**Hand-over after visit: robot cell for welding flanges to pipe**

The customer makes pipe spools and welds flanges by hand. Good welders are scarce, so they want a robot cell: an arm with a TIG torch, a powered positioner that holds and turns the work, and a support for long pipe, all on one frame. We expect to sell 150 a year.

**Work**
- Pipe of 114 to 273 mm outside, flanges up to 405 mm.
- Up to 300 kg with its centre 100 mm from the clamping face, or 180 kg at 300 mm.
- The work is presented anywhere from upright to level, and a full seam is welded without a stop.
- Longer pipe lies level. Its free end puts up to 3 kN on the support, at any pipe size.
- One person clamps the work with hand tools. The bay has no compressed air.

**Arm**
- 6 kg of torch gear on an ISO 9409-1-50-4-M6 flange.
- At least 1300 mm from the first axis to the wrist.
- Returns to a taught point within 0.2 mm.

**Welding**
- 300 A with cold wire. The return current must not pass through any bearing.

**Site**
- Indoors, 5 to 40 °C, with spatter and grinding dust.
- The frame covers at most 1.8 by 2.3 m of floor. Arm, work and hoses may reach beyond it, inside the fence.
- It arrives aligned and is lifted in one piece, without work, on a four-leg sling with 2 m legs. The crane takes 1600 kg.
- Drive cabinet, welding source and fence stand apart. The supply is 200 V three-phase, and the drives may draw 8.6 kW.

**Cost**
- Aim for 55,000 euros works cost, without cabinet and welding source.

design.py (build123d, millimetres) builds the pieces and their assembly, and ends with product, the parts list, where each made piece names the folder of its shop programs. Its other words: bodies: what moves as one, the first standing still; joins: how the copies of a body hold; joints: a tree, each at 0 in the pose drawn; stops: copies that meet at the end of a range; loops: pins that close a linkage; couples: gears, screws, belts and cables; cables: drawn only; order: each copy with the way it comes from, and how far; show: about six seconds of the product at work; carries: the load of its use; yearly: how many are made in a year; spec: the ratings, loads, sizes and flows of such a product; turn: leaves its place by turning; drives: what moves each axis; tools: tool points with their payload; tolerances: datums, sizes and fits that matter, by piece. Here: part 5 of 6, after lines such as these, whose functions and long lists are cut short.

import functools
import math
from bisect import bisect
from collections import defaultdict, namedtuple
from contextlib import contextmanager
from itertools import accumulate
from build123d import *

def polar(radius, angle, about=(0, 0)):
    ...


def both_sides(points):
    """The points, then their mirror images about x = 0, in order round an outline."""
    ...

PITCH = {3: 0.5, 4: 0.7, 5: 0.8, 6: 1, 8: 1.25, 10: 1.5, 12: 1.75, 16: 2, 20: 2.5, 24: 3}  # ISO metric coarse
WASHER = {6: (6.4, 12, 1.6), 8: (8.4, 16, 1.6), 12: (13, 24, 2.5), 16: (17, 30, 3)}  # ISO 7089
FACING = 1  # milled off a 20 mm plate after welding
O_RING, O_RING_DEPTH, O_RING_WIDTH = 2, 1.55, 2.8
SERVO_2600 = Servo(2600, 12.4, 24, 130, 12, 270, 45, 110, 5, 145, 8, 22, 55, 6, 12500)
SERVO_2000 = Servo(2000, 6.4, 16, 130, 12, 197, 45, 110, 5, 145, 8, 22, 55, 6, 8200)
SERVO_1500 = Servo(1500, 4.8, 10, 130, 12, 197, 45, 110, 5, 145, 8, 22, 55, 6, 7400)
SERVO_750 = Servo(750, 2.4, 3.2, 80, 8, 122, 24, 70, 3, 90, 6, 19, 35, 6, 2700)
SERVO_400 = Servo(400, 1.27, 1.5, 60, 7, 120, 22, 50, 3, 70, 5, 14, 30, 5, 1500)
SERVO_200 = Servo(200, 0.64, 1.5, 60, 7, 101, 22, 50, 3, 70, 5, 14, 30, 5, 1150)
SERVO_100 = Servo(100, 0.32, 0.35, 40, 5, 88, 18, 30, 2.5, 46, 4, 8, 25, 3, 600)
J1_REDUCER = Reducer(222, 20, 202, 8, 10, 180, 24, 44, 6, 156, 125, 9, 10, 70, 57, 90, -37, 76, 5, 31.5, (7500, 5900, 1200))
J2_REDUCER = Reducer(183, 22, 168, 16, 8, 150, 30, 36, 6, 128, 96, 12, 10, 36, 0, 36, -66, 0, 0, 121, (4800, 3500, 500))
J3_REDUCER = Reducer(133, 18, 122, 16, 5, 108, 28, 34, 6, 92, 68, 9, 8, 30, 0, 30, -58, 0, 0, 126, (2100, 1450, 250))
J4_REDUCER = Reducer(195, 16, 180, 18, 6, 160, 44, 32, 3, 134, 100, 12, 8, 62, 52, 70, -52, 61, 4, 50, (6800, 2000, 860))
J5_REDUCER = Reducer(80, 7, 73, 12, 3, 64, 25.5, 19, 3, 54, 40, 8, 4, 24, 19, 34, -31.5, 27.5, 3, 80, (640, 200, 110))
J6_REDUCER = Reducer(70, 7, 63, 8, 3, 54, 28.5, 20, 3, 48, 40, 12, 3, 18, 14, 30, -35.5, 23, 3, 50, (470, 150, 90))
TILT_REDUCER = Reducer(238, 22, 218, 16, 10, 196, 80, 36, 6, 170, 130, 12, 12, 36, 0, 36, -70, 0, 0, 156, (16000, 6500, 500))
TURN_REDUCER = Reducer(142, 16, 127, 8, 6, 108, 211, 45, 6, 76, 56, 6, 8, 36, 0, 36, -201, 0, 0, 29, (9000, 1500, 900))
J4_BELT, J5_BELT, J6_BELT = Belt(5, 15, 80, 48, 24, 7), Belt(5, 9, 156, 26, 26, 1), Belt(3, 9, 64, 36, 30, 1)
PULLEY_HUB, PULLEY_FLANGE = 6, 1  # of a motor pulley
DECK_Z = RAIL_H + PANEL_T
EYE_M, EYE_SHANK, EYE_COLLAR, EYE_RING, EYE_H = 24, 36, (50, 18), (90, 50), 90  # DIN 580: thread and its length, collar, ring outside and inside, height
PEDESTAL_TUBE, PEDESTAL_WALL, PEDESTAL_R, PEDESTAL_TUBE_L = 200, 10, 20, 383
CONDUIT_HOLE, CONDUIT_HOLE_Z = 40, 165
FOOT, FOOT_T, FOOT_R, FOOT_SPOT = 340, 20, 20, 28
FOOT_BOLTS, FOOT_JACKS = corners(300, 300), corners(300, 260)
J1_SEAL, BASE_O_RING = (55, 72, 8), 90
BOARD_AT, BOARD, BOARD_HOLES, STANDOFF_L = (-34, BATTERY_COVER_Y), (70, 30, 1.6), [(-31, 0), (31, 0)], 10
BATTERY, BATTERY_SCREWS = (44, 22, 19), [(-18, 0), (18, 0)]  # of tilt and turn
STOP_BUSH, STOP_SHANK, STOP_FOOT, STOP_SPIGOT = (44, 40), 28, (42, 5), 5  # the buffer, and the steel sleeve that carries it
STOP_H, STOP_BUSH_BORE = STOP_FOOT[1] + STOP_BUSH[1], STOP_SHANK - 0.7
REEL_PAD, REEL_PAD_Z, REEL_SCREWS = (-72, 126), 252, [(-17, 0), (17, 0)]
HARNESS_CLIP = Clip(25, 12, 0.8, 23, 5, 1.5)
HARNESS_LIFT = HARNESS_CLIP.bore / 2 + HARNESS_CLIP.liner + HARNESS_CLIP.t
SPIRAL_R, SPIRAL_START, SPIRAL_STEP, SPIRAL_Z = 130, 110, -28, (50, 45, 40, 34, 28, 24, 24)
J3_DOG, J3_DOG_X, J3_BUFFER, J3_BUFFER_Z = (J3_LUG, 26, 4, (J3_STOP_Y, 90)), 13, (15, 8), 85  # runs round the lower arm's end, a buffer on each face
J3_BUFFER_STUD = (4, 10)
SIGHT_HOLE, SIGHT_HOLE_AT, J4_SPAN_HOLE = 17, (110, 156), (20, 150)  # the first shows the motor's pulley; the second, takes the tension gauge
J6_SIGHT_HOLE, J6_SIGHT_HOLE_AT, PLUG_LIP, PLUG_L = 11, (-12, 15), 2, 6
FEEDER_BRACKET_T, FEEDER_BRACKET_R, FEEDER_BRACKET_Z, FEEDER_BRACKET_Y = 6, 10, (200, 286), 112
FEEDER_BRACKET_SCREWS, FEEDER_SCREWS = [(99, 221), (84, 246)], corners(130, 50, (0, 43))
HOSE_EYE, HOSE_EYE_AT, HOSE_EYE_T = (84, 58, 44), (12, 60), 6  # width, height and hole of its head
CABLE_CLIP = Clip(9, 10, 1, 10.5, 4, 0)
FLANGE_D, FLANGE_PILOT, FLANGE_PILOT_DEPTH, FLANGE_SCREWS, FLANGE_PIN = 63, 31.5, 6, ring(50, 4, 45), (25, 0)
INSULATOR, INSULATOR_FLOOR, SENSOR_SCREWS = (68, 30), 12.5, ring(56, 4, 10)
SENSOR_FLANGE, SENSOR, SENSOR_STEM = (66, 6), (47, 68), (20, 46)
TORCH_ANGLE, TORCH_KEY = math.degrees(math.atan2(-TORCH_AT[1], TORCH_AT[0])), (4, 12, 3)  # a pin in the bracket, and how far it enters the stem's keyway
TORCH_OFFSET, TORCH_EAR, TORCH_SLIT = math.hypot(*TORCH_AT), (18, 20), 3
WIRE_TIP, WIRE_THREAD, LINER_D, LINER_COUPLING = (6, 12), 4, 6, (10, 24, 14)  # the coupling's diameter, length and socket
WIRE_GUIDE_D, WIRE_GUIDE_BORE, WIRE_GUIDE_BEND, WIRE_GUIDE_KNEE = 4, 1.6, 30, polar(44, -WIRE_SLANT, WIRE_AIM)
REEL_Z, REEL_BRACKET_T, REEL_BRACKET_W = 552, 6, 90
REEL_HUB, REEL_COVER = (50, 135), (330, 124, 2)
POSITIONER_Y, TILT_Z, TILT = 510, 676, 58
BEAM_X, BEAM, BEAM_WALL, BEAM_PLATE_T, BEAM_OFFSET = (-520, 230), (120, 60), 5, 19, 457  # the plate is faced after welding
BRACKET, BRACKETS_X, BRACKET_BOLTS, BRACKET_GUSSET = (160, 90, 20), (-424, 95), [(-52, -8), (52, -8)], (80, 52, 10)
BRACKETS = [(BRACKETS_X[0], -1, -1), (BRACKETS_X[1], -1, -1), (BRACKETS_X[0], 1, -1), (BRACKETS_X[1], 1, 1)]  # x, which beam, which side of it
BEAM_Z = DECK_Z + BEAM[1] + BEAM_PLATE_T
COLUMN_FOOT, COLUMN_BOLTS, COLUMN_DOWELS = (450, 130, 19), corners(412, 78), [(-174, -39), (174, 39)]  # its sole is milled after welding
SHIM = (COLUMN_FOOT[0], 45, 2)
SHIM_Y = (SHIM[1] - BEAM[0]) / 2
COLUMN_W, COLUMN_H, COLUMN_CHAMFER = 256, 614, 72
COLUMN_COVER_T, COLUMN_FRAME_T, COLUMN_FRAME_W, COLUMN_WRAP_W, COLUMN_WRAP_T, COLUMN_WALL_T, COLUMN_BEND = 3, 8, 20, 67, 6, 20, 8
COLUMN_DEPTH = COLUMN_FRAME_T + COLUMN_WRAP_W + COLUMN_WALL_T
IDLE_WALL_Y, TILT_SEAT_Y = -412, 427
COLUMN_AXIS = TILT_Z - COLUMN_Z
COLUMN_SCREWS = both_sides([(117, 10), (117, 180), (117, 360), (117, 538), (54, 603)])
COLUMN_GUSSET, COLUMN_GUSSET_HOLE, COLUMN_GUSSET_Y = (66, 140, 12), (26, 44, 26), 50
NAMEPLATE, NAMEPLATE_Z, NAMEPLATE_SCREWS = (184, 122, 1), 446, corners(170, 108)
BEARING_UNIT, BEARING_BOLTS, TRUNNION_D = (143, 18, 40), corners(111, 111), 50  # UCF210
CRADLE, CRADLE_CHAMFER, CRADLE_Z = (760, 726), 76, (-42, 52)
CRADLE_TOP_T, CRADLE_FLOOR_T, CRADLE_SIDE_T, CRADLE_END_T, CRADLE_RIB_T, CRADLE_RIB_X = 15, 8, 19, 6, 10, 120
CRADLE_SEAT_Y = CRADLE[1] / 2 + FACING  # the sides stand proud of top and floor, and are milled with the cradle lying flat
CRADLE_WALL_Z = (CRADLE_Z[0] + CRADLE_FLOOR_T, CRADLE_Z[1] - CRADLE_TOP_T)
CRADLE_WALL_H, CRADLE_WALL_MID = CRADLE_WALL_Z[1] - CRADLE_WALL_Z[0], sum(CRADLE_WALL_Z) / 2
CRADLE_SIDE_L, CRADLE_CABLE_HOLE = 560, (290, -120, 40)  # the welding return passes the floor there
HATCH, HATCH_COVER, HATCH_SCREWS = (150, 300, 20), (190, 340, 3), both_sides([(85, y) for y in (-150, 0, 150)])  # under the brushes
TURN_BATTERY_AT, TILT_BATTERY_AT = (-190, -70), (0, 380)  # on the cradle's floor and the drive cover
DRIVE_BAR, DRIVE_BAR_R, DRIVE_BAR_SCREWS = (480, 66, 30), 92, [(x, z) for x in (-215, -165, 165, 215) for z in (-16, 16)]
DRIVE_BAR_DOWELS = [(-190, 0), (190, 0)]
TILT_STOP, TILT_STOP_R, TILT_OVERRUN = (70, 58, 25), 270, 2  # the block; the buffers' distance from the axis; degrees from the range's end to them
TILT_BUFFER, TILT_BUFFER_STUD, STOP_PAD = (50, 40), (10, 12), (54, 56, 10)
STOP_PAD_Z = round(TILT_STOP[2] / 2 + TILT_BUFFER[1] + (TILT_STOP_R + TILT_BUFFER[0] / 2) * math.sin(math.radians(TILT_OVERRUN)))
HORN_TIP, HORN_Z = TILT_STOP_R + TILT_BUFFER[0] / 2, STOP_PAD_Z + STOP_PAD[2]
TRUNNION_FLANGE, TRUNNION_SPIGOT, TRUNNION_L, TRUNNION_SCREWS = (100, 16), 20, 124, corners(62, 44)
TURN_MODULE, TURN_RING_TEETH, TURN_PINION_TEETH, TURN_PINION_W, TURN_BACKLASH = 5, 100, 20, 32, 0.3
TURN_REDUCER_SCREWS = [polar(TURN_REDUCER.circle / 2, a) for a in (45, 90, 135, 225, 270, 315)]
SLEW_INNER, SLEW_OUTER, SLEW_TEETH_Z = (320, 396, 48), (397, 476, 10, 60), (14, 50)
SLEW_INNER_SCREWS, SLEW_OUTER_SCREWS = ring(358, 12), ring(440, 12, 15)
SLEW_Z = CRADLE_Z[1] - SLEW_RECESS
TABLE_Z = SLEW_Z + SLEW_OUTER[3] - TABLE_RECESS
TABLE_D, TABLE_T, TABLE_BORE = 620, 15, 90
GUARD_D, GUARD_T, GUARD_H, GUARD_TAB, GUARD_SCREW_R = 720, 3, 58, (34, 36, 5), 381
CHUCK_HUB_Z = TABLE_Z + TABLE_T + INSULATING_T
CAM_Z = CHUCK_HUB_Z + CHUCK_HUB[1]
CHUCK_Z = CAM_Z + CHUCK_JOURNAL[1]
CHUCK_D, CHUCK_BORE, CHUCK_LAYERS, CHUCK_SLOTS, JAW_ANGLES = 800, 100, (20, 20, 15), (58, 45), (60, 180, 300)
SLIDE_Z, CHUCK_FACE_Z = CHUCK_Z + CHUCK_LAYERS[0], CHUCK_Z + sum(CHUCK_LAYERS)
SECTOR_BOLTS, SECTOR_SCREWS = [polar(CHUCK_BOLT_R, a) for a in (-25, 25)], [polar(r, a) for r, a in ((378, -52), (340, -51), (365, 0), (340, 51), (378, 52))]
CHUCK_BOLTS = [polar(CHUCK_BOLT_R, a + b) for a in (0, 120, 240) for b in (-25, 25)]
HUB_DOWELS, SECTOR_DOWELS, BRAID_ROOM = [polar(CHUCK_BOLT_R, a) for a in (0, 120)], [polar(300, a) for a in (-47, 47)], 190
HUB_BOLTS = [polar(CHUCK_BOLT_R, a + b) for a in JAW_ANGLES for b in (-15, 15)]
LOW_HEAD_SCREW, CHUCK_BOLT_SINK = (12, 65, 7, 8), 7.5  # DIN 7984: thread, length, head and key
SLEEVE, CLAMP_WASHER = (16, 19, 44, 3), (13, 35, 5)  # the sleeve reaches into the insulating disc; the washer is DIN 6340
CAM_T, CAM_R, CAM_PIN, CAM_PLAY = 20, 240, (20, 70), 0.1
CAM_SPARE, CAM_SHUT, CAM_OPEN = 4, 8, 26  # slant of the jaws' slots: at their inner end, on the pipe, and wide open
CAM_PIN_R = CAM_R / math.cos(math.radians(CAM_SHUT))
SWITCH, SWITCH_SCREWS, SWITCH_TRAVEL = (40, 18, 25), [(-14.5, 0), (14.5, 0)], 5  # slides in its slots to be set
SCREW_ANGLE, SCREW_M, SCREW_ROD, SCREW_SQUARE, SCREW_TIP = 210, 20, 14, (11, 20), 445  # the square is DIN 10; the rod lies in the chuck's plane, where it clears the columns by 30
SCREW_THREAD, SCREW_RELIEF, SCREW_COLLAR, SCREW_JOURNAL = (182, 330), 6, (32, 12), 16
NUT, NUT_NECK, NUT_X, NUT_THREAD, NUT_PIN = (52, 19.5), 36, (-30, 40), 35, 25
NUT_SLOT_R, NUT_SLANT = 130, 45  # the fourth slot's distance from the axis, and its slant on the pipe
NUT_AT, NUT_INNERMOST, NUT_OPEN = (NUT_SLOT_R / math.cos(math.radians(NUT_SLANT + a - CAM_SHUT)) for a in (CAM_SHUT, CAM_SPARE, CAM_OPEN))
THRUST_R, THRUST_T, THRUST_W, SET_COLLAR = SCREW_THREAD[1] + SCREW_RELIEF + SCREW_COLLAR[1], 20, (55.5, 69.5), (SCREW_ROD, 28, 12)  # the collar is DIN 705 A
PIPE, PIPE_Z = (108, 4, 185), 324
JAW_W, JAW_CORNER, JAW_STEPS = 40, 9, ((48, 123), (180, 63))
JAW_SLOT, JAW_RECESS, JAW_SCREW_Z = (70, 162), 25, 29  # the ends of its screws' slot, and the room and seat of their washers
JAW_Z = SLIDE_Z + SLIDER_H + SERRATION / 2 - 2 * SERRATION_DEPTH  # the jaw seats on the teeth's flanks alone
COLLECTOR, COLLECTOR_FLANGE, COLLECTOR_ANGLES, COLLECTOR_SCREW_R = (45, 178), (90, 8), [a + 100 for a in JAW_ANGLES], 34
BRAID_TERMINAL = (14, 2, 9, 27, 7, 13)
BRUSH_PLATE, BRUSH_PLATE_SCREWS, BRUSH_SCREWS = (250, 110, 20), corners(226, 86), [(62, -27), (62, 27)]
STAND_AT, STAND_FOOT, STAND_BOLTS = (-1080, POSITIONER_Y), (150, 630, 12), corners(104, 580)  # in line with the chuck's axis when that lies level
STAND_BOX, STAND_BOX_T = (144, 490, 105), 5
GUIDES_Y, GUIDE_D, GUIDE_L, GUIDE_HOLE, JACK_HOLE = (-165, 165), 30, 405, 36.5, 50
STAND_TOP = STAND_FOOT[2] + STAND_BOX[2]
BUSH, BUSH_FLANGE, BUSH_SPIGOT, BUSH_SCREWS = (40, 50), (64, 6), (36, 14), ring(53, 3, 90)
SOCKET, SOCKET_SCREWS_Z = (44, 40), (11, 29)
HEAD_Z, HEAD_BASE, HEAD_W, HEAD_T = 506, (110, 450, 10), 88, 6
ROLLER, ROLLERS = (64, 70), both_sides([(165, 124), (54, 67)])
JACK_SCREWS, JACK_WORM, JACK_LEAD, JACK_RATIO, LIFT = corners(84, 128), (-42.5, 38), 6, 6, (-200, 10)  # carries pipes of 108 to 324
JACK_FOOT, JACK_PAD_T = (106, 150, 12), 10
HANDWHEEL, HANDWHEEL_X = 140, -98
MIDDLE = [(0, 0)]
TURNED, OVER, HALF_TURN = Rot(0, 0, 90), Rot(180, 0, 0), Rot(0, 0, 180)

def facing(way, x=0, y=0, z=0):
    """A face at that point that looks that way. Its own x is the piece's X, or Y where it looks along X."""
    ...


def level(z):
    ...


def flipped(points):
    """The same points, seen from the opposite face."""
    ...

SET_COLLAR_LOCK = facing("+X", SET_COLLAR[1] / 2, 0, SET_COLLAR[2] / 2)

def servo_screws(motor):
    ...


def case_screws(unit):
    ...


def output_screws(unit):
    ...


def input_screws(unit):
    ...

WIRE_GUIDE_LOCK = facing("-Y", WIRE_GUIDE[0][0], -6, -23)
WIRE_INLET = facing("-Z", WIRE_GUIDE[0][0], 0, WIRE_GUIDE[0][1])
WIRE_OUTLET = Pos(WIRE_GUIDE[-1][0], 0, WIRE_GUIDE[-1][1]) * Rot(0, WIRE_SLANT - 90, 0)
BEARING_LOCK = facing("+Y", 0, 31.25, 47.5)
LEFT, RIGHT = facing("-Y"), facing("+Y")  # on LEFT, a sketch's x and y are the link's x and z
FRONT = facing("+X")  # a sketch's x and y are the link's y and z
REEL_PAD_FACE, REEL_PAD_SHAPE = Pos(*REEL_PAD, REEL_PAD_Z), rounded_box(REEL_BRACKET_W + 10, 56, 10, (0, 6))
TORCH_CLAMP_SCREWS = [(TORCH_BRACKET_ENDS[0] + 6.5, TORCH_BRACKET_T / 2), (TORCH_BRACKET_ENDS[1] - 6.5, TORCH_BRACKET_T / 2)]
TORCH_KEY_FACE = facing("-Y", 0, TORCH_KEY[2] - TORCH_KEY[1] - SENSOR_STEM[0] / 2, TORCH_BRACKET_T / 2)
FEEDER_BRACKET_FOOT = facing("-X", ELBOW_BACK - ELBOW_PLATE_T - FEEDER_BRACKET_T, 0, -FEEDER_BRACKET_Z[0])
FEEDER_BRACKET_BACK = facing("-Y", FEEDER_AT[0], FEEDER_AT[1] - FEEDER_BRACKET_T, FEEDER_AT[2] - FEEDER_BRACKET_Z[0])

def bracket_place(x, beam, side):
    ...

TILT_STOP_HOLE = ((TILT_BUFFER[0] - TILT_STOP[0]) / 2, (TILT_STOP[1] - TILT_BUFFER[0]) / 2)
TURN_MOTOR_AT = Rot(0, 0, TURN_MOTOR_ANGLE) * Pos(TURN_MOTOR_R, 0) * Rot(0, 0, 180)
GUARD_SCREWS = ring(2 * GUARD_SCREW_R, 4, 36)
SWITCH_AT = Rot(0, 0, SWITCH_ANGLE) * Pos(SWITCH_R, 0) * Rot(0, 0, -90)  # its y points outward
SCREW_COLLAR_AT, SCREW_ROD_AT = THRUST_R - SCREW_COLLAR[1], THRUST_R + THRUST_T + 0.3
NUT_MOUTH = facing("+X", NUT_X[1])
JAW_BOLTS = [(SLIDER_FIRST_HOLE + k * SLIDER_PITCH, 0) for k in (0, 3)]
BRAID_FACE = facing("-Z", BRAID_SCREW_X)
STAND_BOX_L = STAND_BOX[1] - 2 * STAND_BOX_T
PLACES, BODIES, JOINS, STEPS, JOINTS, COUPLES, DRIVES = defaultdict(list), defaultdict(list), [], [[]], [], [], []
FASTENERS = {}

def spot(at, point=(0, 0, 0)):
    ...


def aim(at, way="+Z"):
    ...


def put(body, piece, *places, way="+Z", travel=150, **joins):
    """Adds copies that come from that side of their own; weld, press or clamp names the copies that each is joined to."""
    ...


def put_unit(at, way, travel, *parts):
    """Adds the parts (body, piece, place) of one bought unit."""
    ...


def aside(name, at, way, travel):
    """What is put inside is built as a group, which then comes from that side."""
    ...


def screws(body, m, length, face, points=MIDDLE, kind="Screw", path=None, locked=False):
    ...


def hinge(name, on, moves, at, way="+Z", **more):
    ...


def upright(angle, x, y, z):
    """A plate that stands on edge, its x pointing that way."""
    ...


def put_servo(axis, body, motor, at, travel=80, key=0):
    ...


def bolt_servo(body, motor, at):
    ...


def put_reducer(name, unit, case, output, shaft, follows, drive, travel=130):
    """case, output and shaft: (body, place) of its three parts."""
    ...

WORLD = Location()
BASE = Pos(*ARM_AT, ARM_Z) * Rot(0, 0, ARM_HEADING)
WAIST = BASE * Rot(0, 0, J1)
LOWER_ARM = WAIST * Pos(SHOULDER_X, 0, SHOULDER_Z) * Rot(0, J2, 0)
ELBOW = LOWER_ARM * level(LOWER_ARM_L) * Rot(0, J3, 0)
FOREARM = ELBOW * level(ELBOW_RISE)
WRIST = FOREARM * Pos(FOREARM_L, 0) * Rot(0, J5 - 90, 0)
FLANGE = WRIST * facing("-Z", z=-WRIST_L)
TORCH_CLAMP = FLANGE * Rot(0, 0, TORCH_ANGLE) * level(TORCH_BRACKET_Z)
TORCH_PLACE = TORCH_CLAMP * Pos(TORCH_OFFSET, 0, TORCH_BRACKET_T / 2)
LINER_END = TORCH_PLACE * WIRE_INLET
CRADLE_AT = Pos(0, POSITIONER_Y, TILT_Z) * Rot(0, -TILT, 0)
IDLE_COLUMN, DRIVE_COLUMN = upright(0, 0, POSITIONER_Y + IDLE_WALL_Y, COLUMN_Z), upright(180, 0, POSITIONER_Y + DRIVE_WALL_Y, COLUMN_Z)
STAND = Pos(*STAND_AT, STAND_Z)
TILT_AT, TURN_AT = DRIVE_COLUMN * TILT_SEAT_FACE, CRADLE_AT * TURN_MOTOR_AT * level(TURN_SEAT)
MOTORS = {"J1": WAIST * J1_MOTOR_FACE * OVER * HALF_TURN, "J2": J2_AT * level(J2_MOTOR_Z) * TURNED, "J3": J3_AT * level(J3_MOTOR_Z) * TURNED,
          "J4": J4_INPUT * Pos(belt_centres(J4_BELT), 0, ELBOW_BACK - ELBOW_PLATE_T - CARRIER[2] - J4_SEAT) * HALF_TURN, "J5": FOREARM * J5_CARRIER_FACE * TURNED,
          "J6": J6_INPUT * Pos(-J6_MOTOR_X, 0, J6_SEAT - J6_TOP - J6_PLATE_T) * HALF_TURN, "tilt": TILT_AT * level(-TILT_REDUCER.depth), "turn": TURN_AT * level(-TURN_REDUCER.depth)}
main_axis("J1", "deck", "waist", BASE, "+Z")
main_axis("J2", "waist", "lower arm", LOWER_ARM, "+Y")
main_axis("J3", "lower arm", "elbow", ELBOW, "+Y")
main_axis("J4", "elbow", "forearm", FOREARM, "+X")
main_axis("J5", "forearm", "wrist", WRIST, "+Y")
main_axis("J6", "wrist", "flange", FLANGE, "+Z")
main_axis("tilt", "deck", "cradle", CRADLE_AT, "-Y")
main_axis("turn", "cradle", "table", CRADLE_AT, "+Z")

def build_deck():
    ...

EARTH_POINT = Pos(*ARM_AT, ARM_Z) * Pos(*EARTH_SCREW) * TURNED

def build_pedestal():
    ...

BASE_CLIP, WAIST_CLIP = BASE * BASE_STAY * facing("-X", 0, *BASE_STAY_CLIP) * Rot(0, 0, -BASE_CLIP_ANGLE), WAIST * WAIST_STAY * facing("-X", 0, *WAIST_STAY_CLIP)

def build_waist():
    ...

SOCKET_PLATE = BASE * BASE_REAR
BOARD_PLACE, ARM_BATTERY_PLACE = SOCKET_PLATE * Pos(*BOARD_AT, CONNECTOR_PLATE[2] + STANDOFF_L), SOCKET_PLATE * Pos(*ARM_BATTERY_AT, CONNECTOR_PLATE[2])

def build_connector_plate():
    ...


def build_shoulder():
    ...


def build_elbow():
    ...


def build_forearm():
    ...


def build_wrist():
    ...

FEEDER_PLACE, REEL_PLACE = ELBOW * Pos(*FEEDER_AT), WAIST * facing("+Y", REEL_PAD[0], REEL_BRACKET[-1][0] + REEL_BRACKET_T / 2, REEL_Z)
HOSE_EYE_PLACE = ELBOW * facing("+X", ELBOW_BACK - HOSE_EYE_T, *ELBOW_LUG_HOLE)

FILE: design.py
def build_welding_gear():
    with aside("insulator", FLANGE, "+Z", 60):
        insulator = put("flange", "Torch insulator", FLANGE)
        put("flange", "Dowel 6x12", FLANGE * Pos(*FLANGE_PIN, -5), way="-Z", travel=20, press=insulator)
        put("flange", "Washer M6", *[FLANGE * Pos(*p, INSULATOR_FLOOR) for p in FLANGE_SCREWS], travel=25)
    screws("flange", 6, 20, FLANGE * level(INSULATOR_FLOOR + WASHER[6][2]), FLANGE_SCREWS, path=[(0, 0, 60), (500, 0, 0)])
    sensor = put("flange", "Shock sensor", FLANGE * level(INSULATOR[1]), travel=20)
    screws("flange", 4, 16, FLANGE * level(INSULATOR[1] + SENSOR_FLANGE[1]), SENSOR_SCREWS, path=[(0, 0, 140), (500, 0, 0)])
    with aside("torch", FLANGE, "+Z", 70):
        torch = put("flange", "Torch", TORCH_PLACE)
        holder = put("flange", "Torch bracket", TORCH_CLAMP, travel=160, clamp=torch + sensor)
        put("flange", "Dowel 4x12", TORCH_CLAMP * TORCH_KEY_FACE * level(-TORCH_KEY[1]), travel=20, press=holder)
    screws("flange", 5, 20, TORCH_CLAMP * facing("-Y", y=-TORCH_EAR[1] / 2), TORCH_CLAMP_SCREWS)
    put("flange", "Wire guide", TORCH_PLACE, travel=180)
    screws("flange", 3, 4, TORCH_PLACE * WIRE_GUIDE_LOCK, kind="Set screw")
    put("flange", "Wire tip", TORCH_PLACE * WIRE_OUTLET, travel=40)
    put("flange", "Liner coupling", LINER_END, travel=30)

    eye = put("elbow", "Hose eye", HOSE_EYE_PLACE, way="-Z", travel=30)
    put("elbow", "Hose grommet", HOSE_EYE_PLACE * Pos(*HOSE_EYE_AT), way="-Z", travel=20, snap=eye)
    screws("elbow", 10, 20, HOSE_EYE_PLACE * OVER, locked=True)
    bracket = ELBOW * level(FEEDER_BRACKET_Z[0])
    put("elbow", "Feeder bracket", bracket, way="-X", travel=30)
    screws("elbow", 8, 25, bracket * FEEDER_BRACKET_FOOT, flipped(FEEDER_BRACKET_SCREWS), locked=True)
    put("elbow", "Wire feeder", FEEDER_PLACE, way="+Y", travel=60)
    screws("elbow", 6, 16, bracket * FEEDER_BRACKET_BACK, FEEDER_SCREWS)
    put("waist", "Reel bracket", WAIST * facing("+X", REEL_PAD[0] - REEL_BRACKET_W / 2), way="+X", travel=100)
    screws("waist", 8, 16, WAIST * REEL_PAD_FACE * level(REEL_BRACKET_T), REEL_SCREWS, locked=True)
    put("waist", "Reel cover", REEL_PLACE, travel=40)
    put("waist", "Reel hub", REEL_PLACE * level(REEL_COVER[2]))
    screws("waist", 12, 35, REEL_PLACE * OVER * level(REEL_BRACKET_T))  # the nylon hub grips it; thread lock would crack the clear cover


def build_beam(beam):
    y = POSITIONER_Y + beam * BEAM_OFFSET
    places = [bracket_place(*b) for b in BRACKETS if b[1] == beam]
    with aside(f"{'near' if beam < 0 else 'far'} beam", WORLD, "+Z", 100):
        tube = put("deck", "Beam tube", facing("+X", BEAM_X[0], y, DECK_Z + BEAM[1] / 2))
        plate = put("deck", "Beam plate", Pos(0, y, BEAM_Z - BEAM_PLATE_T), weld=tube)
        for at in places:
            bracket = put("deck", "Beam bracket", at, way="-Y", weld=tube)
            put("deck", "Beam gusset", at * upright(-90, 0, BRACKET[1] / 2, BRACKET[2]) * level(-BRACKET_GUSSET[2] / 2), way="+X", weld=bracket + tube + plate)
    for at in places:
        screws("deck", 16, 45, at * level(BRACKET[2]), BRACKET_BOLTS)


TILT_STOP_AT = DRIVE_COLUMN * facing("+X", 0, COLUMN_AXIS - TILT_STOP_R + TILT_STOP_HOLE[0], -TILT_STOP[1] / 2) * HALF_TURN * level(-TILT_STOP[2] / 2)


def build_column(name, at, beam):
    floor, mouth = Pos(0, POSITIONER_Y + beam * BEAM_OFFSET, BEAM_Z + SHIM[2]), COLUMN_WALL_T + COLUMN_WRAP_W
    put("deck", "Column shim", *[floor * Rot(0, 0, a) * Pos(0, SHIM_Y, -SHIM[2]) for a in (0, 180)], way="-Y", travel=60)
    with aside(f"{name.lower()} column", at, "+Z", 200):
        foot = put("deck", "Column foot", floor)
        wall = put("deck", f"{name} wall", at, way="+Y", weld=foot)
        wraps = put("deck", "Column wrap", at * level(COLUMN_WALL_T), weld=foot + wall)
        wraps += put("deck", "Column wrap", at * level(mouth) * Rot(0, 180, 0), way="-Z", weld=foot + wall + wraps)
        put("deck", "Column frame", at * level(mouth), weld=foot + wraps)
        middle = at * level(COLUMN_DEPTH + COLUMN_COVER_T - COLUMN_GUSSET_Y)
        for turn, wrap in zip((0, 180), wraps):
            put("deck", "Column gusset", middle * Rot(0, turn, 0) * Pos(COLUMN_W / 2, 0, -COLUMN_GUSSET[2] / 2), way="+X", weld=foot + [wrap])
        if at is DRIVE_COLUMN:
            put("deck", "Tilt stop", TILT_STOP_AT, way="+Y", weld=wall)
    put("deck", "Dowel 10x36", *[floor * Pos(*p, COLUMN_FOOT[2] - 36) for p in COLUMN_DOWELS], travel=40, press=foot)
    put("deck", "Washer M16", *[floor * Pos(*p, COLUMN_FOOT[2]) for p in COLUMN_BOLTS], travel=20)
    screws("deck", 16, 40, floor * level(COLUMN_FOOT[2] + WASHER[16][2]), COLUMN_BOLTS)


def close_column(name, at):
    put("deck", name, at * level(COLUMN_DEPTH), travel=280)
    screws("deck", 5, 12, at * level(COLUMN_DEPTH + COLUMN_COVER_T), COLUMN_SCREWS, kind="Button screw")


def put_battery(body, face):
    put(body, "Battery", face, travel=25)
    screws(body, 3, 6, face * level(2), BATTERY_SCREWS)


CRADLE_FACE, CRADLE_UNDERSIDE = CRADLE_AT * level(CRADLE_Z[1]), CRADLE_AT * facing("-Z", z=CRADLE_Z[0])
TILT_BATTERY, TURN_BATTERY = DRIVE_COLUMN * Pos(*TILT_BATTERY_AT, COLUMN_DEPTH + COLUMN_COVER_T), CRADLE_AT * facing("-Z", *TURN_BATTERY_AT, CRADLE_Z[0])


def build_cradle():
    """Welded upside down, so that the seams under the top lie open; then milled."""
    wall = CRADLE_AT * level(CRADLE_WALL_Z[0])
    top = put("cradle", "Cradle top", CRADLE_AT * level(CRADLE_WALL_Z[1]))
    edge = facing("-Y", 0, CRADLE_SIDE_T - CRADLE_SEAT_Y, CRADLE_WALL_MID)
    sides = put("cradle", "Idle side", CRADLE_AT * edge, way="-Y", weld=top) + put("cradle", "Drive side", CRADLE_AT * HALF_TURN * edge, way="-Y", weld=top)
    ribs = put("cradle", "Cradle rib", *[CRADLE_AT * facing("+X", s * CRADLE_RIB_X - CRADLE_RIB_T / 2, 0, CRADLE_WALL_MID) for s in (-1, 1)], way="-Y", weld=top + sides)
    ends = put("cradle", "Cradle end", wall, wall * HALF_TURN, way="-Z", weld=top + sides)
    floor = put("cradle", "Cradle floor", CRADLE_AT * level(CRADLE_Z[0]), way="-Z", weld=sides + ends + ribs)
    put("cradle", "Floor grommet", CRADLE_AT * Pos(*CRADLE_CABLE_HOLE[:2], CRADLE_Z[0]), way="-Z", travel=20, snap=floor)
    trunnion = CRADLE_AT * facing("-Y", y=-CRADLE_SEAT_Y)
    put("cradle", "Trunnion", trunnion, travel=30)
    screws("cradle", 10, 35, trunnion * level(TRUNNION_FLANGE[1]), TRUNNION_SCREWS)


def build_tilt():
    unit, bar = TILT_REDUCER, CRADLE_AT * facing("+Y", y=CRADLE_SEAT_Y)
    build_column("Drive", DRIVE_COLUMN, 1)
    put("deck", "Tilt buffer", *[TILT_STOP_AT * Pos(*TILT_STOP_HOLE) * face for face in (level(TILT_STOP[2]), OVER)], travel=15)
    with aside("cradle", CRADLE_AT, "-Y", 120):
        build_cradle()
        with aside("tilt gearhead", CRADLE_AT, "+Y", 40):
            put_reducer("Tilt", unit, ("deck", TILT_AT), ("cradle", CRADLE_AT * facing("-Y", y=TILT_SEAT_Y)), ("tilt rotor", TILT_AT), "tilt rotor", "tilt")
            with aside("drive bar", bar, "-Z", 60):
                seated = put("cradle", "Drive bar", bar)
                pads = both_sides([(HORN_TIP - STOP_PAD[0] / 2, CRADLE_SEAT_Y + STOP_PAD[1] / 2)])
                put("cradle", "Stop pad", *[CRADLE_AT * Pos(*p, STOP_PAD_Z) for p in pads], way="+Y", travel=60, weld=seated)
            put("cradle", "Dowel 10x36", *[bar * Pos(*p, -15) for p in DRIVE_BAR_DOWELS], way="-Z", travel=30, press=seated)
            screws("cradle", unit.out_m, 35, bar * OVER * level(-13), output_screws(unit))
        screws("cradle", 12, 45, bar * level(DRIVE_BAR[2]), DRIVE_BAR_SCREWS)
    screws("deck", unit.m, 40, TILT_AT * OVER * level(COLUMN_WALL_T - FACING), case_screws(unit), path=[(0, 0, 200)])
    put_servo("tilt", "deck", SERVO_2600, MOTORS["tilt"])
    bolt_servo("deck", SERVO_2600, MOTORS["tilt"])
    close_column("Drive cover", DRIVE_COLUMN)
    put_battery("deck", TILT_BATTERY)
    build_column("Idle", IDLE_COLUMN, -1)
    at = IDLE_COLUMN * Pos(0, COLUMN_AXIS, COLUMN_WALL_T)
    put_unit(at, "+Z", 120, ("deck", "Bearing housing", at), ("cradle", "Bearing ring", at))
    put("deck", "Washer M12", *[at * Pos(*p, BEARING_UNIT[1]) for p in BEARING_BOLTS], travel=80)
    screws("deck", 12, 35, at * level(BEARING_UNIT[1] + WASHER[12][2]), BEARING_BOLTS)
    screws("cradle", 6, 6, at * BEARING_LOCK * level(-0.25), kind="Set screw", locked=True)
    close_column("Idle cover", IDLE_COLUMN)
    plate = IDLE_COLUMN * Pos(0, NAMEPLATE_Z, COLUMN_DEPTH + COLUMN_COVER_T)
    put("deck", "Nameplate", plate, travel=20)
    screws("deck", 3, 6, plate * level(NAMEPLATE[2]), NAMEPLATE_SCREWS, kind="Button screw")


SLEWING_AT, BRUSH_SEAT = CRADLE_AT * level(SLEW_Z), CRADLE_AT * facing("-Z", z=CRADLE_WALL_Z[1]) * TURNED
BRUSHES = [BRUSH_SEAT * level(BRUSH_PLATE[2]) * Rot(0, 0, a) for a in (0, 180)]
SWITCH_PLACE = CRADLE_FACE * level(GUARD_H + GUARD_T) * SWITCH_AT


def build_table():
    unit = TURN_REDUCER
    put_reducer("Turn", unit, ("cradle", TURN_AT), ("turn pinion", TURN_AT), ("turn rotor", TURN_AT), "turn rotor", "turn pinion")
    hinge("turn pinion", "cradle", "turn pinion", TURN_AT)
    screws("cradle", unit.m, 30, CRADLE_FACE * TURN_MOTOR_AT, TURN_REDUCER_SCREWS)
    put_servo("turn", "cradle", SERVO_1500, MOTORS["turn"])
    bolt_servo("cradle", SERVO_1500, MOTORS["turn"])
    put_battery("cradle", TURN_BATTERY)
    rings = put_unit(SLEWING_AT, "+Z", 100, ("cradle", "Slewing ring inner", SLEWING_AT), ("table", "Slewing ring outer", SLEWING_AT))
    screws("cradle", 12, 50, SLEWING_AT * level(SLEW_INNER[2] - 12), SLEW_INNER_SCREWS)
    pinion = put("turn pinion", "Turn pinion", TURN_AT * level(unit.out_z - 2), travel=60)
    screws("turn pinion", unit.out_m, 45, TURN_AT * level(unit.out_z - 2 + TURN_PINION_W), output_screws(unit), locked=True)
    COUPLES.append({"follows": "turn pinion", "drive": "turn", "ratio": -TURN_RING_TEETH / TURN_PINION_TEETH, "between": pinion + rings[1:]})
    with aside("gear guard", CRADLE_FACE, "+Z", 100):
        band = put("cradle", "Guard band", CRADLE_FACE)
        put("cradle", "Guard ring", CRADLE_FACE * level(GUARD_H), weld=band)
        put("cradle", "Guard tab", *[CRADLE_FACE * Rot(0, 0, math.degrees(math.atan2(y, x))) * Pos(GUARD_SCREW_R, 0) for x, y in GUARD_SCREWS], way="+X", travel=40, weld=band)
    screws("cradle", 6, 16, CRADLE_FACE * level(GUARD_TAB[2]), GUARD_SCREWS)
    put("cradle", "Chuck switch", SWITCH_PLACE, travel=30)
    screws("cradle", 3, 6, SWITCH_PLACE * level(2), SWITCH_SCREWS)
    with aside("table", CRADLE_AT, "+Z", 60):
        under, top, bolts = CRADLE_AT * facing("-Z", z=TABLE_Z), CRADLE_AT * level(TABLE_Z + TABLE_T), flipped(HUB_BOLTS)
        put("table", "Table disc", CRADLE_AT * level(TABLE_Z))
        put("table", "Centring bush", top, travel=30)
        put("table", "Insulating disc", top, travel=30)
        hub = put("table", "Chuck hub", CRADLE_AT * level(CHUCK_HUB_Z), travel=30)
        put("table", "Dowel 12x30", *[CRADLE_AT * Pos(*p, CHUCK_Z - 15) for p in HUB_DOWELS], travel=30, press=hub)
        put("table", "Insulating sleeve", *[under * Pos(*p) for p in bolts], travel=30)
        put("table", "Clamp washer", *[under * Pos(*p, SLEEVE[3]) for p in bolts], travel=20)
        screws("table", 12, 45, under * level(SLEEVE[3] + CLAMP_WASHER[2]), bolts, locked=True)
    screws("table", 12, 35, CRADLE_AT * level(TABLE_Z + TABLE_T), SLEW_OUTER_SCREWS)


LOOPS = []


def on_table(z, angle=0):
    return CRADLE_AT * level(z) * Rot(0, 0, angle)


SCREW_WAY = on_table(SLIDE_Z, SCREW_ANGLE)
SLIDER_TERMINALS = [on_table(SLIDE_Z, angle) * BRAID_FACE * Rot(0, 0, -90) for angle in JAW_ANGLES]

COLLECTOR_TERMINALS = [on_table(CHUCK_Z + COLLECTOR_FLANGE[1], angle) * Pos(COLLECTOR_SCREW_R, 0) * Rot(0, 0, -90) for angle in COLLECTOR_ANGLES]
NUT_TRAVEL = round(NUT_OPEN - NUT_AT, 1)


def build_chuck_screw():
    axis, nut_at = SCREW_WAY * FRONT, SCREW_WAY * Pos(NUT_AT, 0)
    with aside("chuck screw", CRADLE_AT, "+Z", 60):
        screw = put("chuck screw", "Chuck screw", axis)
        nut = put("chuck nut", "Chuck nut", nut_at, way="-X", travel=60)
        put("table", "Thrust block", axis * level(THRUST_R), travel=110)
        put("chuck screw", "Set collar", axis * level(SCREW_ROD_AT) * TURNED, travel=90)
        screws("chuck screw", 6, 8, axis * level(SCREW_ROD_AT) * TURNED * SET_COLLAR_LOCK * level(1), kind="Set screw", locked=True)
    hinge("chuck screw", "table", "chuck screw", axis, "-Z", range=[0, 360 * NUT_TRAVEL / PITCH[SCREW_M]])  # shut on the pipe; empty, it goes 4.6 turns further
    JOINTS.append({"name": "chuck nut", "type": "slide", "on": "table", "moves": "chuck nut", "at": spot(nut_at), "axis": aim(nut_at, "+X"), "range": [0, NUT_TRAVEL]})
    COUPLES.append({"follows": "chuck nut", "drive": "chuck screw", "ratio": PITCH[SCREW_M] / 360, "between": nut + screw})
    pin = on_table(CAM_Z + CAM_T / 2, SCREW_ANGLE) * Pos(NUT_AT, 0)
    LOOPS.append({"between": ["cam ring", "chuck nut"], "type": "slot", "at": spot(pin), "axis": aim(pin), "along": aim(pin * Rot(0, 0, NUT_SLANT), "+Y")})


def build_chuck():
    put("table", "Collector", on_table(CHUCK_Z), travel=190)
    put("cam ring", "Cam ring", on_table(CAM_Z), travel=50)
    hinge("cam ring", "table", "cam ring", on_table(CAM_Z))
    with aside("chuck", CRADLE_AT, "+Z", 60):
        plate = put("table", "Chuck plate", on_table(CHUCK_Z))
        put("table", "Dowel 10x50", *[on_table(CHUCK_Z + 2, angle - 60) * Pos(*p) for angle in JAW_ANGLES for p in SECTOR_DOWELS], travel=60, press=plate)
        for k, (angle, terminal) in enumerate(zip(JAW_ANGLES, SLIDER_TERMINALS), 1):
            slider = put(f"jaw {k}", "Jaw slider", on_table(SLIDE_Z, angle), travel=50)
            put(f"jaw {k}", "Cam pin", on_table(CAM_Z + 1, angle) * Pos(CAM_PIN_R, 0), travel=80, press=slider)
            put(f"jaw {k}", "Braid terminal", terminal, travel=30)
            screws(f"jaw {k}", 8, 16, terminal * level(BRAID_TERMINAL[1]))
        build_chuck_screw()
        put("table", "Lower sector", *[on_table(SLIDE_Z, angle - 60) for angle in JAW_ANGLES[:2]], travel=60)
        put("table", "Screw sector", on_table(SLIDE_Z, JAW_ANGLES[2] - 60), travel=60)
        put("table", "Upper sector", *[on_table(SLIDE_Z + CHUCK_LAYERS[1], angle - 60) for angle in JAW_ANGLES], travel=60)
        for angle in JAW_ANGLES:
            screws("table", 10, 55, on_table(CHUCK_Z, angle - 60) * OVER, flipped(SECTOR_SCREWS))
    for terminal in COLLECTOR_TERMINALS:
        put("table", "Braid terminal", terminal, travel=70)
        screws("table", 8, 25, terminal * level(BRAID_TERMINAL[1]))
    put("table", "Low head screw", *[on_table(CHUCK_FACE_Z - CHUCK_BOLT_SINK) * Pos(*p) for p in CHUCK_BOLTS], travel=70)
    for k, angle in enumerate(JAW_ANGLES, 1):
        put(f"jaw {k}", "Jaw", on_table(JAW_Z, angle) * facing("-Y", PIPE[0] / 2, JAW_W / 2), way="+Y", travel=40)
        put(f"jaw {k}", "Washer M12", *[on_table(JAW_Z + JAW_SCREW_Z, angle) * Pos(*p) for p in JAW_BOLTS], travel=40)
        screws(f"jaw {k}", 12, 50, on_table(JAW_Z + JAW_SCREW_Z + WASHER[12][2], angle), JAW_BOLTS)
        pin = on_table(CAM_Z + CAM_T / 2, angle) * Pos(CAM_PIN_R, 0)
        JOINTS.append({"name": f"jaw {k}", "type": "slide", "on": "table", "moves": f"jaw {k}", "at": spot(pin), "axis": aim(pin, "+X")})
        LOOPS.append({"between": ["cam ring", f"jaw {k}"], "type": "slot", "at": spot(pin), "axis": aim(pin), "along": aim(pin * Rot(0, 0, CAM_SHUT), "+Y")})
    put("table", "Pipe", on_table(PIPE_Z), travel=40)


def build_brushes():
    """Through the hatch, once the collector is in: each holder slides up against it from the side."""
    put("cradle", "Brush plate", BRUSH_SEAT, travel=100)
    put("cradle", "Washer M6", *[BRUSHES[0] * Pos(*p) for p in BRUSH_PLATE_SCREWS], travel=20)
    screws("cradle", 6, 35, BRUSHES[0] * level(WASHER[6][2]), BRUSH_PLATE_SCREWS)
    for at in BRUSHES:
        unit = put_unit(at, "+X", 10, ("cradle", "Brush holder", at), ("cradle", "Brush", at))
        STEPS[-1][-1] = {"put": unit, "path": [aim(at, move) for move in ((10, 0, 0), (0, 0, 100))]}
        screws("cradle", 5, 16, at * level(5), BRUSH_SCREWS)
    put("cradle", "Hatch cover", CRADLE_UNDERSIDE, travel=30)
    screws("cradle", 6, 12, CRADLE_UNDERSIDE * level(HATCH_COVER[2]), HATCH_SCREWS, kind="Button screw")


def build_stand():
    floor, top, head = STAND * level(STAND_FOOT[2]), STAND * level(STAND_TOP), STAND * level(HEAD_Z)
    with aside("stand box", STAND, "+Z", 60):
        box = put("deck", "Stand box", floor * facing("-Y", y=STAND_BOX_L / 2), way="+Y")
        put("deck", "Jack pad", top * level(-STAND_BOX_T - JACK_PAD_T), way="-Z", weld=box)
        foot = put("deck", "Stand foot", STAND, way="-Z", weld=box)
        put("deck", "Stand end", *[floor * Rot(0, 0, a) * facing("-Y", y=-STAND_BOX_L / 2) for a in (0, 180)], travel=50, weld=foot + box)
    screws("deck", 12, 25, floor, STAND_BOLTS)
    for y in GUIDES_Y:
        put("deck", "Guide bush", top * Pos(0, y), travel=30)
        screws("deck", 5, 12, top * Pos(0, y, BUSH_FLANGE[1]), BUSH_SCREWS)
    worm = top * Pos(0, *JACK_WORM)
    jack = put_unit(top, "+Z", 250, ("deck", "Jack housing", top), ("handwheel", "Jack worm", worm), ("jack wheel", "Jack wheel", top), ("roller head", "Jack screw", top))
    screws("deck", 8, 25, top * level(JACK_FOOT[2]), JACK_SCREWS)
    wheel = worm * facing("-X", HANDWHEEL_X)
    put("handwheel", "Handwheel", wheel, travel=40)
    screws("handwheel", 6, 10, wheel * facing("+X", 18, 0, 8), kind="Set screw", locked=True)
    hinge("handwheel", "deck", "handwheel", worm, "+X", range=[360 * JACK_RATIO / JACK_LEAD * z for z in LIFT], holds_by=jack[1::-1])
    hinge("jack wheel", "deck", "jack wheel", top)
    JOINTS.append({"name": "lift", "type": "slide", "on": "deck", "moves": "roller head", "at": spot(top), "axis": [0, 0, 1], "range": list(LIFT)})
    COUPLES.append({"follows": "jack wheel", "drive": "handwheel", "ratio": 1 / JACK_RATIO, "between": [jack[2], jack[1]], "unit": True})
    COUPLES.append({"follows": "lift", "drive": "jack wheel", "ratio": JACK_LEAD / 360, "between": [jack[3], jack[2]], "unit": True})

    inside = head * level(HEAD_BASE[2])
    with aside("roller head", STAND, "+Z", 100):
        base = put("roller head", "Head base", head)
        sides = put("roller head", "Head side", *[inside * Rot(0, 0, a) * facing("+X", HEAD_W / 2 - HEAD_T) for a in (0, 180)], way="+Y", travel=40, weld=base)
        put("roller head", "Head end", inside, inside * HALF_TURN, travel=40, weld=base + sides)
        for y in GUIDES_Y:
            socket = head * Pos(0, y, -SOCKET[1])
            put("roller head", "Column socket", socket, way="-Z", travel=20, weld=base)
            put("roller head", "Guide column", head * Pos(0, y, -GUIDE_L), way="-Z", travel=50)
            screws("roller head", 6, 12, socket * facing("+X", GUIDE_D / 2 + 12), [(0, z) for z in SOCKET_SCREWS_Z])
    screws("roller head", 12, 25, inside, locked=True)
    for k, (y, z) in enumerate(ROLLERS, 1):
        axle = inside * facing("+X", 0, y, z)
        put_unit(axle, "+Y", 140, ("roller head", "Roller sleeve", axle), (f"roller {k}", "Roller", axle))
        put("roller head", "Washer M12", axle * level(HEAD_W / 2), axle * OVER * level(HEAD_W / 2), travel=20)
        screws("roller head", 12, 110, axle * level(HEAD_W / 2 + WASHER[12][2]))
        put("roller head", "Nut M12", axle * OVER * level(HEAD_W / 2 + WASHER[12][2]), travel=20)
        hinge(f"roller {k}", "roller head", f"roller {k}", axle)


build_deck()
build_pedestal()
build_beam(1)
build_beam(-1)
build_tilt()
build_table()
build_chuck()
build_brushes()
build_stand()
with aside("arm", BASE, "+Z", 100):
    build_waist()
    build_connector_plate()
    build_shoulder()
    build_elbow()
    build_forearm()
    build_wrist()
for x, y in FOOT_BOLTS:
    screws("deck", 16, 40, BASE * Pos(x, y, FOOT_T), path=[(0, 0, 45), (0, 1.3 * y, 0), (0, 0, 1400)] if x > 0 else None)
build_welding_gear()


# ================================================================ pieces
STEEL, ORANGE, BLACK, BLUE, TEAL, BRIGHT = "mild steel S235", "#f0561a paint", "#232226 paint", "#14449c paint", "#0f8fb5 paint", "zinc steel"
MADE = {
    (STEEL, BLACK): "Side rail, Cross member, Pedestal bar, Bolt pad, Front panel, Left panel, Middle panel, Third panel, Rear panel, Stand pad, Eye pad, Pedestal foot, Pedestal column, "
                    "Pedestal neck, Pedestal gusset, Pedestal top, Beam tube, Beam plate, Beam bracket, Beam gusset, Guard band, Guard ring, Guard tab, Table disc, Connector plate",
    (STEEL, ORANGE): "Column foot, Drive wall, Idle wall, Column wrap, Column frame, Column gusset, Drive cover, Idle cover, Drive bar, Cradle floor, Idle side, Drive side, Cradle end, Cradle rib, Cradle top, Hatch cover, "
                     "Tilt stop, Stop pad",
    (STEEL, TEAL): "Chuck plate, Lower sector, Screw sector, Upper sector",
    (STEEL, BLUE): "Stand foot, Stand box, Jack pad, Stand end, Head base, Head side, Head end, Column socket",
    (STEEL, "blackened steel"): "Chuck hub, Motor carrier, Twist plate, J4 cable tube, J5 cable sleeve",
    (STEEL, BRIGHT): "Reel bracket, Hose eye, Base stay, Waist stay",
    ("steel C45", "blackened steel"): "Trunnion, Cam ring, Jaw slider, Jaw, Chuck nut, Thrust block, J1 cable tube",
    ("hardened shaft steel", "chrome"): "Guide column",
    ("structural steel S355", BLACK): "Feeder bracket",
    ("alloy steel 42CrMo4", "blackened steel"): "J1 wheel, J1 pinion, Turn pinion, Tool flange, Stop sleeve, Chuck screw",
    ("stainless steel 304", "stainless steel"): "Nameplate, Column shim",
    ("cast iron", ORANGE): "Base, Waist",
    ("aluminium A356", ORANGE): "Lower arm, Elbow, Forearm, Wrist link",
    ("aluminium 6061-T6", ORANGE): "Twist housing, Forearm adapter, Elbow plate, Shoulder cover, Elbow cover",
    ("aluminium 6061-T6", "aluminium"): "J4 driven pulley, J5 driven pulley, J6 driven pulley, Torch bracket",
    ("PA12", ORANGE): "Forearm cover, Wrist cover, Wrist cover back",
    ("PA12", "white plastic"): "Belt guard",
    ("PA12", "black plastic"): "Battery cover",
    ("brass C360", "brass"): "Collector",
    ("brass C360", "nickel"): "Guide bush",
    ("phenolic laminate", "#3a2a20 plastic"): "Insulating disc, Centring bush, Brush plate, Torch insulator",
    ("FR4", "green"): "Battery board",
}
PIECES = {name: {"folder": name.lower().replace(" ", "_"), "material": material, "finish": finish} for (material, finish), names in MADE.items() for name in names.split(", ")}
PIECES.update(FASTENERS)


def threads(face, m, depth, points=MIDDLE, male=False, pitch=None):
    return [{"male": male, "d": m, "pitch": pitch or PITCH[m], "from": spot(face, p), "to": spot(face, (*p, -depth))} for p in points]


def bought(name, description, material, finish, grams, tapped=None):
    PIECES[name] = {"bought": description, "material": material, "finish": finish, "grams": round(grams), **({"threads": tapped} if tapped else {})}


PIECES["Chuck screw"]["threads"] = threads(level(SCREW_THREAD[1]), SCREW_M, SCREW_THREAD[1] - SCREW_THREAD[0], male=True)
PIECES["Chuck nut"]["threads"] = threads(NUT_MOUTH, SCREW_M, NUT_THREAD)
PIECES.update({name: {"bought": name.replace("Dowel", "ISO2338")} for name in PLACES if name.startswith("Dowel")})
PIECES.update({name: {"bought": name.replace("O-ring", "ORING") + f"x{O_RING}", "material": "rubber NBR"} for name in PLACES if name.startswith("O-ring")})
PIECES.update({"Nut M12": {"bought": "ISO7040 M12"}, **{f"Washer M{m}": {"bought": f"ISO7089 M{m}"} for m in WASHER if f"Washer M{m}" in PLACES}})

for servo in (SERVO_2600, SERVO_2000, SERVO_1500, SERVO_750, SERVO_400, SERVO_200, SERVO_100):
    title = f"AC servo motor 200 V {servo.watts} W, {servo.torque} N m, flange {servo.frame}, with 24 V spring-applied brake {servo.brake} N m and 23-bit absolute encoder"
    for part, share in (("Stator", 0.6), ("Rotor", 0.22), ("Brake", 0.13), ("Encoder", 0.05)):
        bought(f"{part} {servo.watts} W", title, "steel", "steel" if part in ("Rotor", "Brake") else BLACK, share * servo.grams)

for axis, kind, reducer, servo in (("J1", "hollow cycloidal reducer size 50", J1_REDUCER, None), ("J2", "cycloidal reducer size 60", J2_REDUCER, None), ("J3", "cycloidal reducer size 25", J3_REDUCER, None),
                                   ("J4", "hollow strain wave reducer size 45", J4_REDUCER, None), ("J5", "hollow strain wave reducer size 17", J5_REDUCER, None),
                                   ("J6", "hollow strain wave reducer size 14", J6_REDUCER, None), ("Tilt", "cycloidal gearbox size 160", TILT_REDUCER, SERVO_2600),
                                   ("Turn", "cycloidal gearbox size 20", TURN_REDUCER, SERVO_1500)):
    title = f"{kind}, {reducer.ratio} to 1, with main bearing and seals, greased"
    in_case = servo and (threads(facing("-Z", z=-reducer.depth), servo.m, 2 * servo.m, servo_screws(servo))
                         + threads(level(reducer.flange), reducer.m, reducer.flange, TURN_REDUCER_SCREWS if axis == "Turn" else case_screws(reducer)))
    in_output = threads(level(reducer.out_z), reducer.out_m, 2 * reducer.out_m, output_screws(reducer))
    in_input = threads(facing("-Z", z=reducer.in_z), reducer.in_m, min(2 * reducer.in_m, -reducer.depth - reducer.in_z - 0.7), input_screws(reducer)) if reducer.bore else []
    for part, grams, tapped in zip(("case", "output", "input"), reducer.grams, (in_case, in_output, in_input)):
        bought(f"{axis} reducer {part}", title, "steel", "blackened steel", grams, tapped)

for axis, belt, servo, grams in (("J4", J4_BELT, SERVO_400, (25, 55)), ("J5", J5_BELT, SERVO_200, (28, 48)), ("J6", J6_BELT, SERVO_100, (5, 22))):
    bought(f"{axis} belt", f"timing belt HTD {belt.teeth * belt.pitch}-{belt.pitch}M-{belt.width}", "rubber CR", "black rubber", grams[0])
    bought(f"{axis} motor pulley", f"timing pulley HTD {belt.driver}-{belt.pitch}M-{belt.width}, keyed bore {servo.shaft}", "aluminium", "aluminium", grams[1],
           threads(facing("-X", -servo.shaft / 2 - 6, 0, PULLEY_HUB / 2), 4, 6))

JACK = f"worm screw jack gearbox 25 kN, {JACK_RATIO} to 1, self-locking lead screw Tr{GUIDE_D}x{JACK_LEAD}, with end stops"
SLEWING = f"four-point slewing ring bearing, external gear module {TURN_MODULE}, {TURN_RING_TEETH} teeth, sealed"
BRUSH, ROLLER_UNIT = "welding earth brush 200 A in its sprung holder", f"polyurethane roller {ROLLER[0]} x {ROLLER[1]} on ball bearings, with axle sleeve"
bought("Jack housing", JACK, "cast iron", "#1f5a4a paint", 4600)
bought("Jack worm", JACK, "steel", "steel", 650)
bought("Jack wheel", JACK, "bronze", "bronze", 750)
bought("Jack screw", JACK, "steel", "steel", 2200, threads(level(HEAD_Z - STAND_TOP), 12, 24))
bought("Handwheel", f"spoked handwheel {HANDWHEEL}, bore 16", "cast iron", "chrome", 780, threads(facing("+X", 17, 0, 8), 6, 9))
bought("Roller", ROLLER_UNIT, "polyurethane", "#a3172a plastic", 380)
bought("Roller sleeve", ROLLER_UNIT, "steel", BRIGHT, 90)
bought("Slewing ring inner", SLEWING, "steel", "blackened steel", 15500)
bought("Slewing ring outer", SLEWING, "steel", "blackened steel", 23500, threads(level(SLEW_OUTER[3]), 12, 26, SLEW_OUTER_SCREWS))
bought("Bearing housing", "flange bearing unit UCF210", "cast iron", BLACK, 1900)
bought("Bearing ring", "flange bearing unit UCF210", "steel", "steel", 450, threads(BEARING_LOCK, 6, 6.25))
bought("Brush holder", BRUSH, "brass", "brass", 480)
bought("Brush", BRUSH, "copper graphite", "copper", 190)
bought("Chuck switch", "inductive switch 24 V, two-wire, closes on steel within 5 mm, in a plastic block with slotted ears and lead", "ABS", "black plastic", 25)
bought("Insulating sleeve", "flanged insulating sleeve for M12, {} x {}".format(*SLEEVE), "phenolic laminate", "#3a2a20 plastic", 14)
bought("Clamp washer", "hardened washer DIN 6340, {} x {} x {}".format(*CLAMP_WASHER), "steel", "blackened steel", 32)
bought("Low head screw", "low head socket cap screw DIN 7984 M{} x {}".format(*LOW_HEAD_SCREW), "steel", "blackened steel", 62, threads(WORLD, *LOW_HEAD_SCREW[:2], male=True))
bought("Cam pin", "hardened dowel pin ISO 8734, {} m6 x {}".format(*CAM_PIN), "bearing steel 100Cr6", "steel", 170)
bought("Set collar", f"set collar DIN 705 A, bore {SCREW_ROD}", "steel", BRIGHT, 42, threads(SET_COLLAR_LOCK, 6, (SET_COLLAR[1] - SET_COLLAR[0]) / 2))
bought("Braid terminal", "bare ring terminal 25 mm2, M8", "copper", "tin", 7)
bought("Eye bolt", f"lifting eye bolt DIN 580 M{EYE_M}", "steel", BRIGHT, 740, threads(WORLD, EYE_M, EYE_SHANK, male=True))
bought("Grease nipple", "grease nipple DIN 71412 A M6, taper thread", "steel", BRIGHT, 3, threads(WORLD, 6, 7, male=True))
bought("Shaft seal", "radial shaft seal {} x {} x {}, NBR".format(*J1_SEAL), "rubber NBR", "black rubber", 18)
GROMMETS = {"Hose grommet": (HOSE_EYE[2], HOSE_EYE_T), "Pedestal grommet": (CONDUIT_HOLE, PEDESTAL_WALL), "Floor grommet": (CRADLE_CABLE_HOLE[2], CRADLE_FLOOR_T)}
for name, (hole, t) in GROMMETS.items():
    bought(name, f"rubber grommet for a {hole} mm hole in {t} mm plate", "rubber CR", "black rubber", 3 + t / 2)
bought("Stop bush", "polyurethane buffer bush {} x {}, bore {}".format(*STOP_BUSH, STOP_BUSH_BORE), "TPU", "black plastic", 44)
for name, hole, grams in (("Sight plug", SIGHT_HOLE, 1.5), ("Small sight plug", J6_SIGHT_HOLE, 1)):
    bought(name, f"rubber blanking plug for a {hole} mm hole", "rubber CR", "black rubber", grams)
for name, size, stud, grams in (("Buffer", J3_BUFFER, J3_BUFFER_STUD, 4), ("Tilt buffer", TILT_BUFFER, TILT_BUFFER_STUD, 125)):
    bought(name, "polyurethane buffer {} x {} with M{} stud".format(*size, stud[0]), "TPU", "#d9822b plastic", grams, threads(WORLD, *stud, male=True))
bought("Cable clip", f"nylon P-clip for a {CABLE_CLIP[0]} mm bundle, M4", "PA6", "black plastic", 1)
bought("Harness clip", f"rubber-lined steel P-clip for a {HARNESS_CLIP.bore} mm bundle, band {HARNESS_CLIP.width} wide, M{HARNESS_CLIP.m}", "steel", BRIGHT, 12)
bought("Earth terminal", "bare ring terminal 16 mm2, M8", "copper", "tin", 4)
bought("Power socket", "keyed heavy-duty modular socket size 16 B, 12 poles of 40 A, 16 of 10 A and earth, 500 V", "aluminium", "grey paint", 290)
bought("Signal socket", "keyed circular socket M25, 37 poles, shielded", "brass", "nickel", 60, threads(WORLD, 25, 14, male=True, pitch=1.5))
bought("Socket nut", "lock nut M25 x 1.5", "brass", "nickel", 10, threads(level(4), 25, 4, pitch=1.5))
bought("Standoff", f"hexagon standoff M3 x {STANDOFF_L}, male and female", "brass", "brass", 2, threads(WORLD, 3, 4, male=True) + threads(level(STANDOFF_L), 3, 7))
bought("Battery", "encoder backup battery 3.6 V 1.2 Ah, primary cell 14250 in a screw-on holder with lead and plug", "ABS", "black plastic", 20)
bought("Arm battery", "encoder backup battery 3.6 V 8.5 Ah, primary cell 26500 in a screw-on holder with lead and plug", "ABS", "black plastic", 70)
bought("Shock sensor", "torch shock sensor, 24 V break contact, keyed stem", "aluminium", "aluminium", 620)
bought("Torch", "machine TIG torch 350 A, water-cooled, with holder for a wire guide", "brass", "#8d8a84 plastic", 650, threads(WIRE_GUIDE_LOCK, 3, 4))
bought("Wire guide", "cold wire guide tube for wire to 1.2, M4 at both ends", "stainless steel 304", "blackened steel", 15,
       [thread for end in (WIRE_INLET, WIRE_OUTLET) for thread in threads(end, WIRE_GUIDE_D, WIRE_THREAD + 1.5, male=True)])
bought("Wire tip", "copper guide tip M4 for 1.2 wire", "copper", "copper", 2, threads(WORLD, WIRE_GUIDE_D, WIRE_THREAD))
bought("Liner coupling", f"push-in coupling for a {LINER_D} mm wire liner, M4", "brass", "nickel", 11, threads(WORLD, WIRE_GUIDE_D, WIRE_THREAD))
bought("Wire feeder", "four-roll cold wire feeder 24 V 80 W", "aluminium", BLACK, 4800, threads(LEFT, 6, 12, FEEDER_SCREWS))
bought("Reel hub", f"wire spool hub {REEL_HUB[0]} with friction brake", "PA6", "#d8c9a4 plastic", 380, threads(facing("-Z"), 12, 30))
bought("Reel cover", "spool cover for 300 mm spools", "PC", "clear", 480)
bought("Pipe", "steel pipe {} x {}, {} long".format(*PIPE), "steel", "steel", 1900)
PIECES["Pipe"]["prop"] = True


# ================================================================ cables: each stop is (body, point), and shows where the cable lies in this pose
CARRIED_BY = {"deck": (WORLD, BASE, BASE_CLIP, EARTH_POINT, SOCKET_PLATE, BOARD_PLACE, ARM_BATTERY_PLACE, MOTORS["tilt"], TILT_BATTERY), "waist": (WAIST, WAIST_CLIP, MOTORS["J1"], MOTORS["J2"]), "lower arm": (LOWER_ARM,),
              "elbow": (ELBOW, FEEDER_PLACE, HOSE_EYE_PLACE, MOTORS["J3"], MOTORS["J4"]), "forearm": (FOREARM, MOTORS["J5"]), "wrist": (WRIST, MOTORS["J6"]),
              "flange": (FLANGE, TORCH_PLACE, LINER_END), "cradle": (CRADLE_AT, MOTORS["turn"], TURN_BATTERY, SWITCH_PLACE, *BRUSHES), "table": COLLECTOR_TERMINALS,
              **{f"jaw {k}": [terminal] for k, terminal in enumerate(SLIDER_TERMINALS, 1)}}


def via(frame, *points):
    body = next(name for name, frames in CARRIED_BY.items() if any(frame is f for f in frames))
    return [(body, Vector(*spot(frame, p))) for p in points]


def headings(stops):
    legs = [(b[1] - a[1]).normalized() for a, b in zip(stops, stops[1:])]
    return [(u + v).normalized() for u, v in zip(legs[:1] + legs, legs + legs[-1:])]


def lane(stops, across, up):
    """The way of one cable in a bundle that follows the stops."""
    side, out = Vector(1, 0, 0), []
    for (body, point), way in zip(stops, headings(stops)):
        side = (side - way * side.dot(way)).normalized()
        out.append((body, point + side * across + way.cross(side) * up))
    return out


def cable(d, stops, finish="black rubber"):
    return {"d": d, "finish": finish, "through": [[body, [round(v, 2) for v in point], [round(v, 3) for v in way]] for (body, point), way in zip(stops, headings(stops))]}


def plug(axis, motor, kind, lead=25):
    """The last stretch, square onto the motor's power or encoder plug."""
    back = motor.cap - motor.length
    y, z = (0.61 * motor.frame, 0.8 * back) if kind == "power" else (0.49 * motor.frame, back - motor.cap / 2)
    return via(MOTORS[axis], (0, y + lead, z), (0, y, z))


# A cable is clamped only at the ends of the free lengths below, where it is drawn as long as it is cut; those clamps and ties are left off
#   free length                                                     drawn   taut, with each axis at its worse end
#   torch lead and sensor cable, deck to hose eye (they slide)      4040    4020
#   the same, hose eye to torch                                     1330    1320
#   liner, reel to feeder                                           1390    1360
#   liner, feeder to torch                                          1670    1400
#   harness across J3                                                560     460
#   turn motor's power, its encoder, welding return          2550 2620 2220    1870 1950 1750
# The harness is PUR robot cable rated for torsion of +-360 degrees a metre, with served shields, and fine-stranded for J6; it twists in the bores of J1, J4 and J5
# Through J1 it lies loose and greased between two clips, which are shut with J1 at zero: from the waist down the tube, then once round the base in a spiral.
IN_CLIP = [(side * HARNESS_CLIP.width / 2, -HARNESS_CLIP.reach, HARNESS_LIFT) for side in (1, -1)]
THROUGH_J1 = (via(WAIST_CLIP, *IN_CLIP) + via(WAIST, (0, -4, 270), (6, 3, 204)) + via(BASE, (-7, 3, 157), (-48, -23, 105), (-60, -67, 69), (-38, -108, 43), (5, -125, 26))
              + via(BASE, *[(*polar(SPIRAL_R, SPIRAL_START + k * SPIRAL_STEP), z) for k, z in enumerate(SPIRAL_Z)])[::-1] + via(BASE_CLIP, *IN_CLIP))
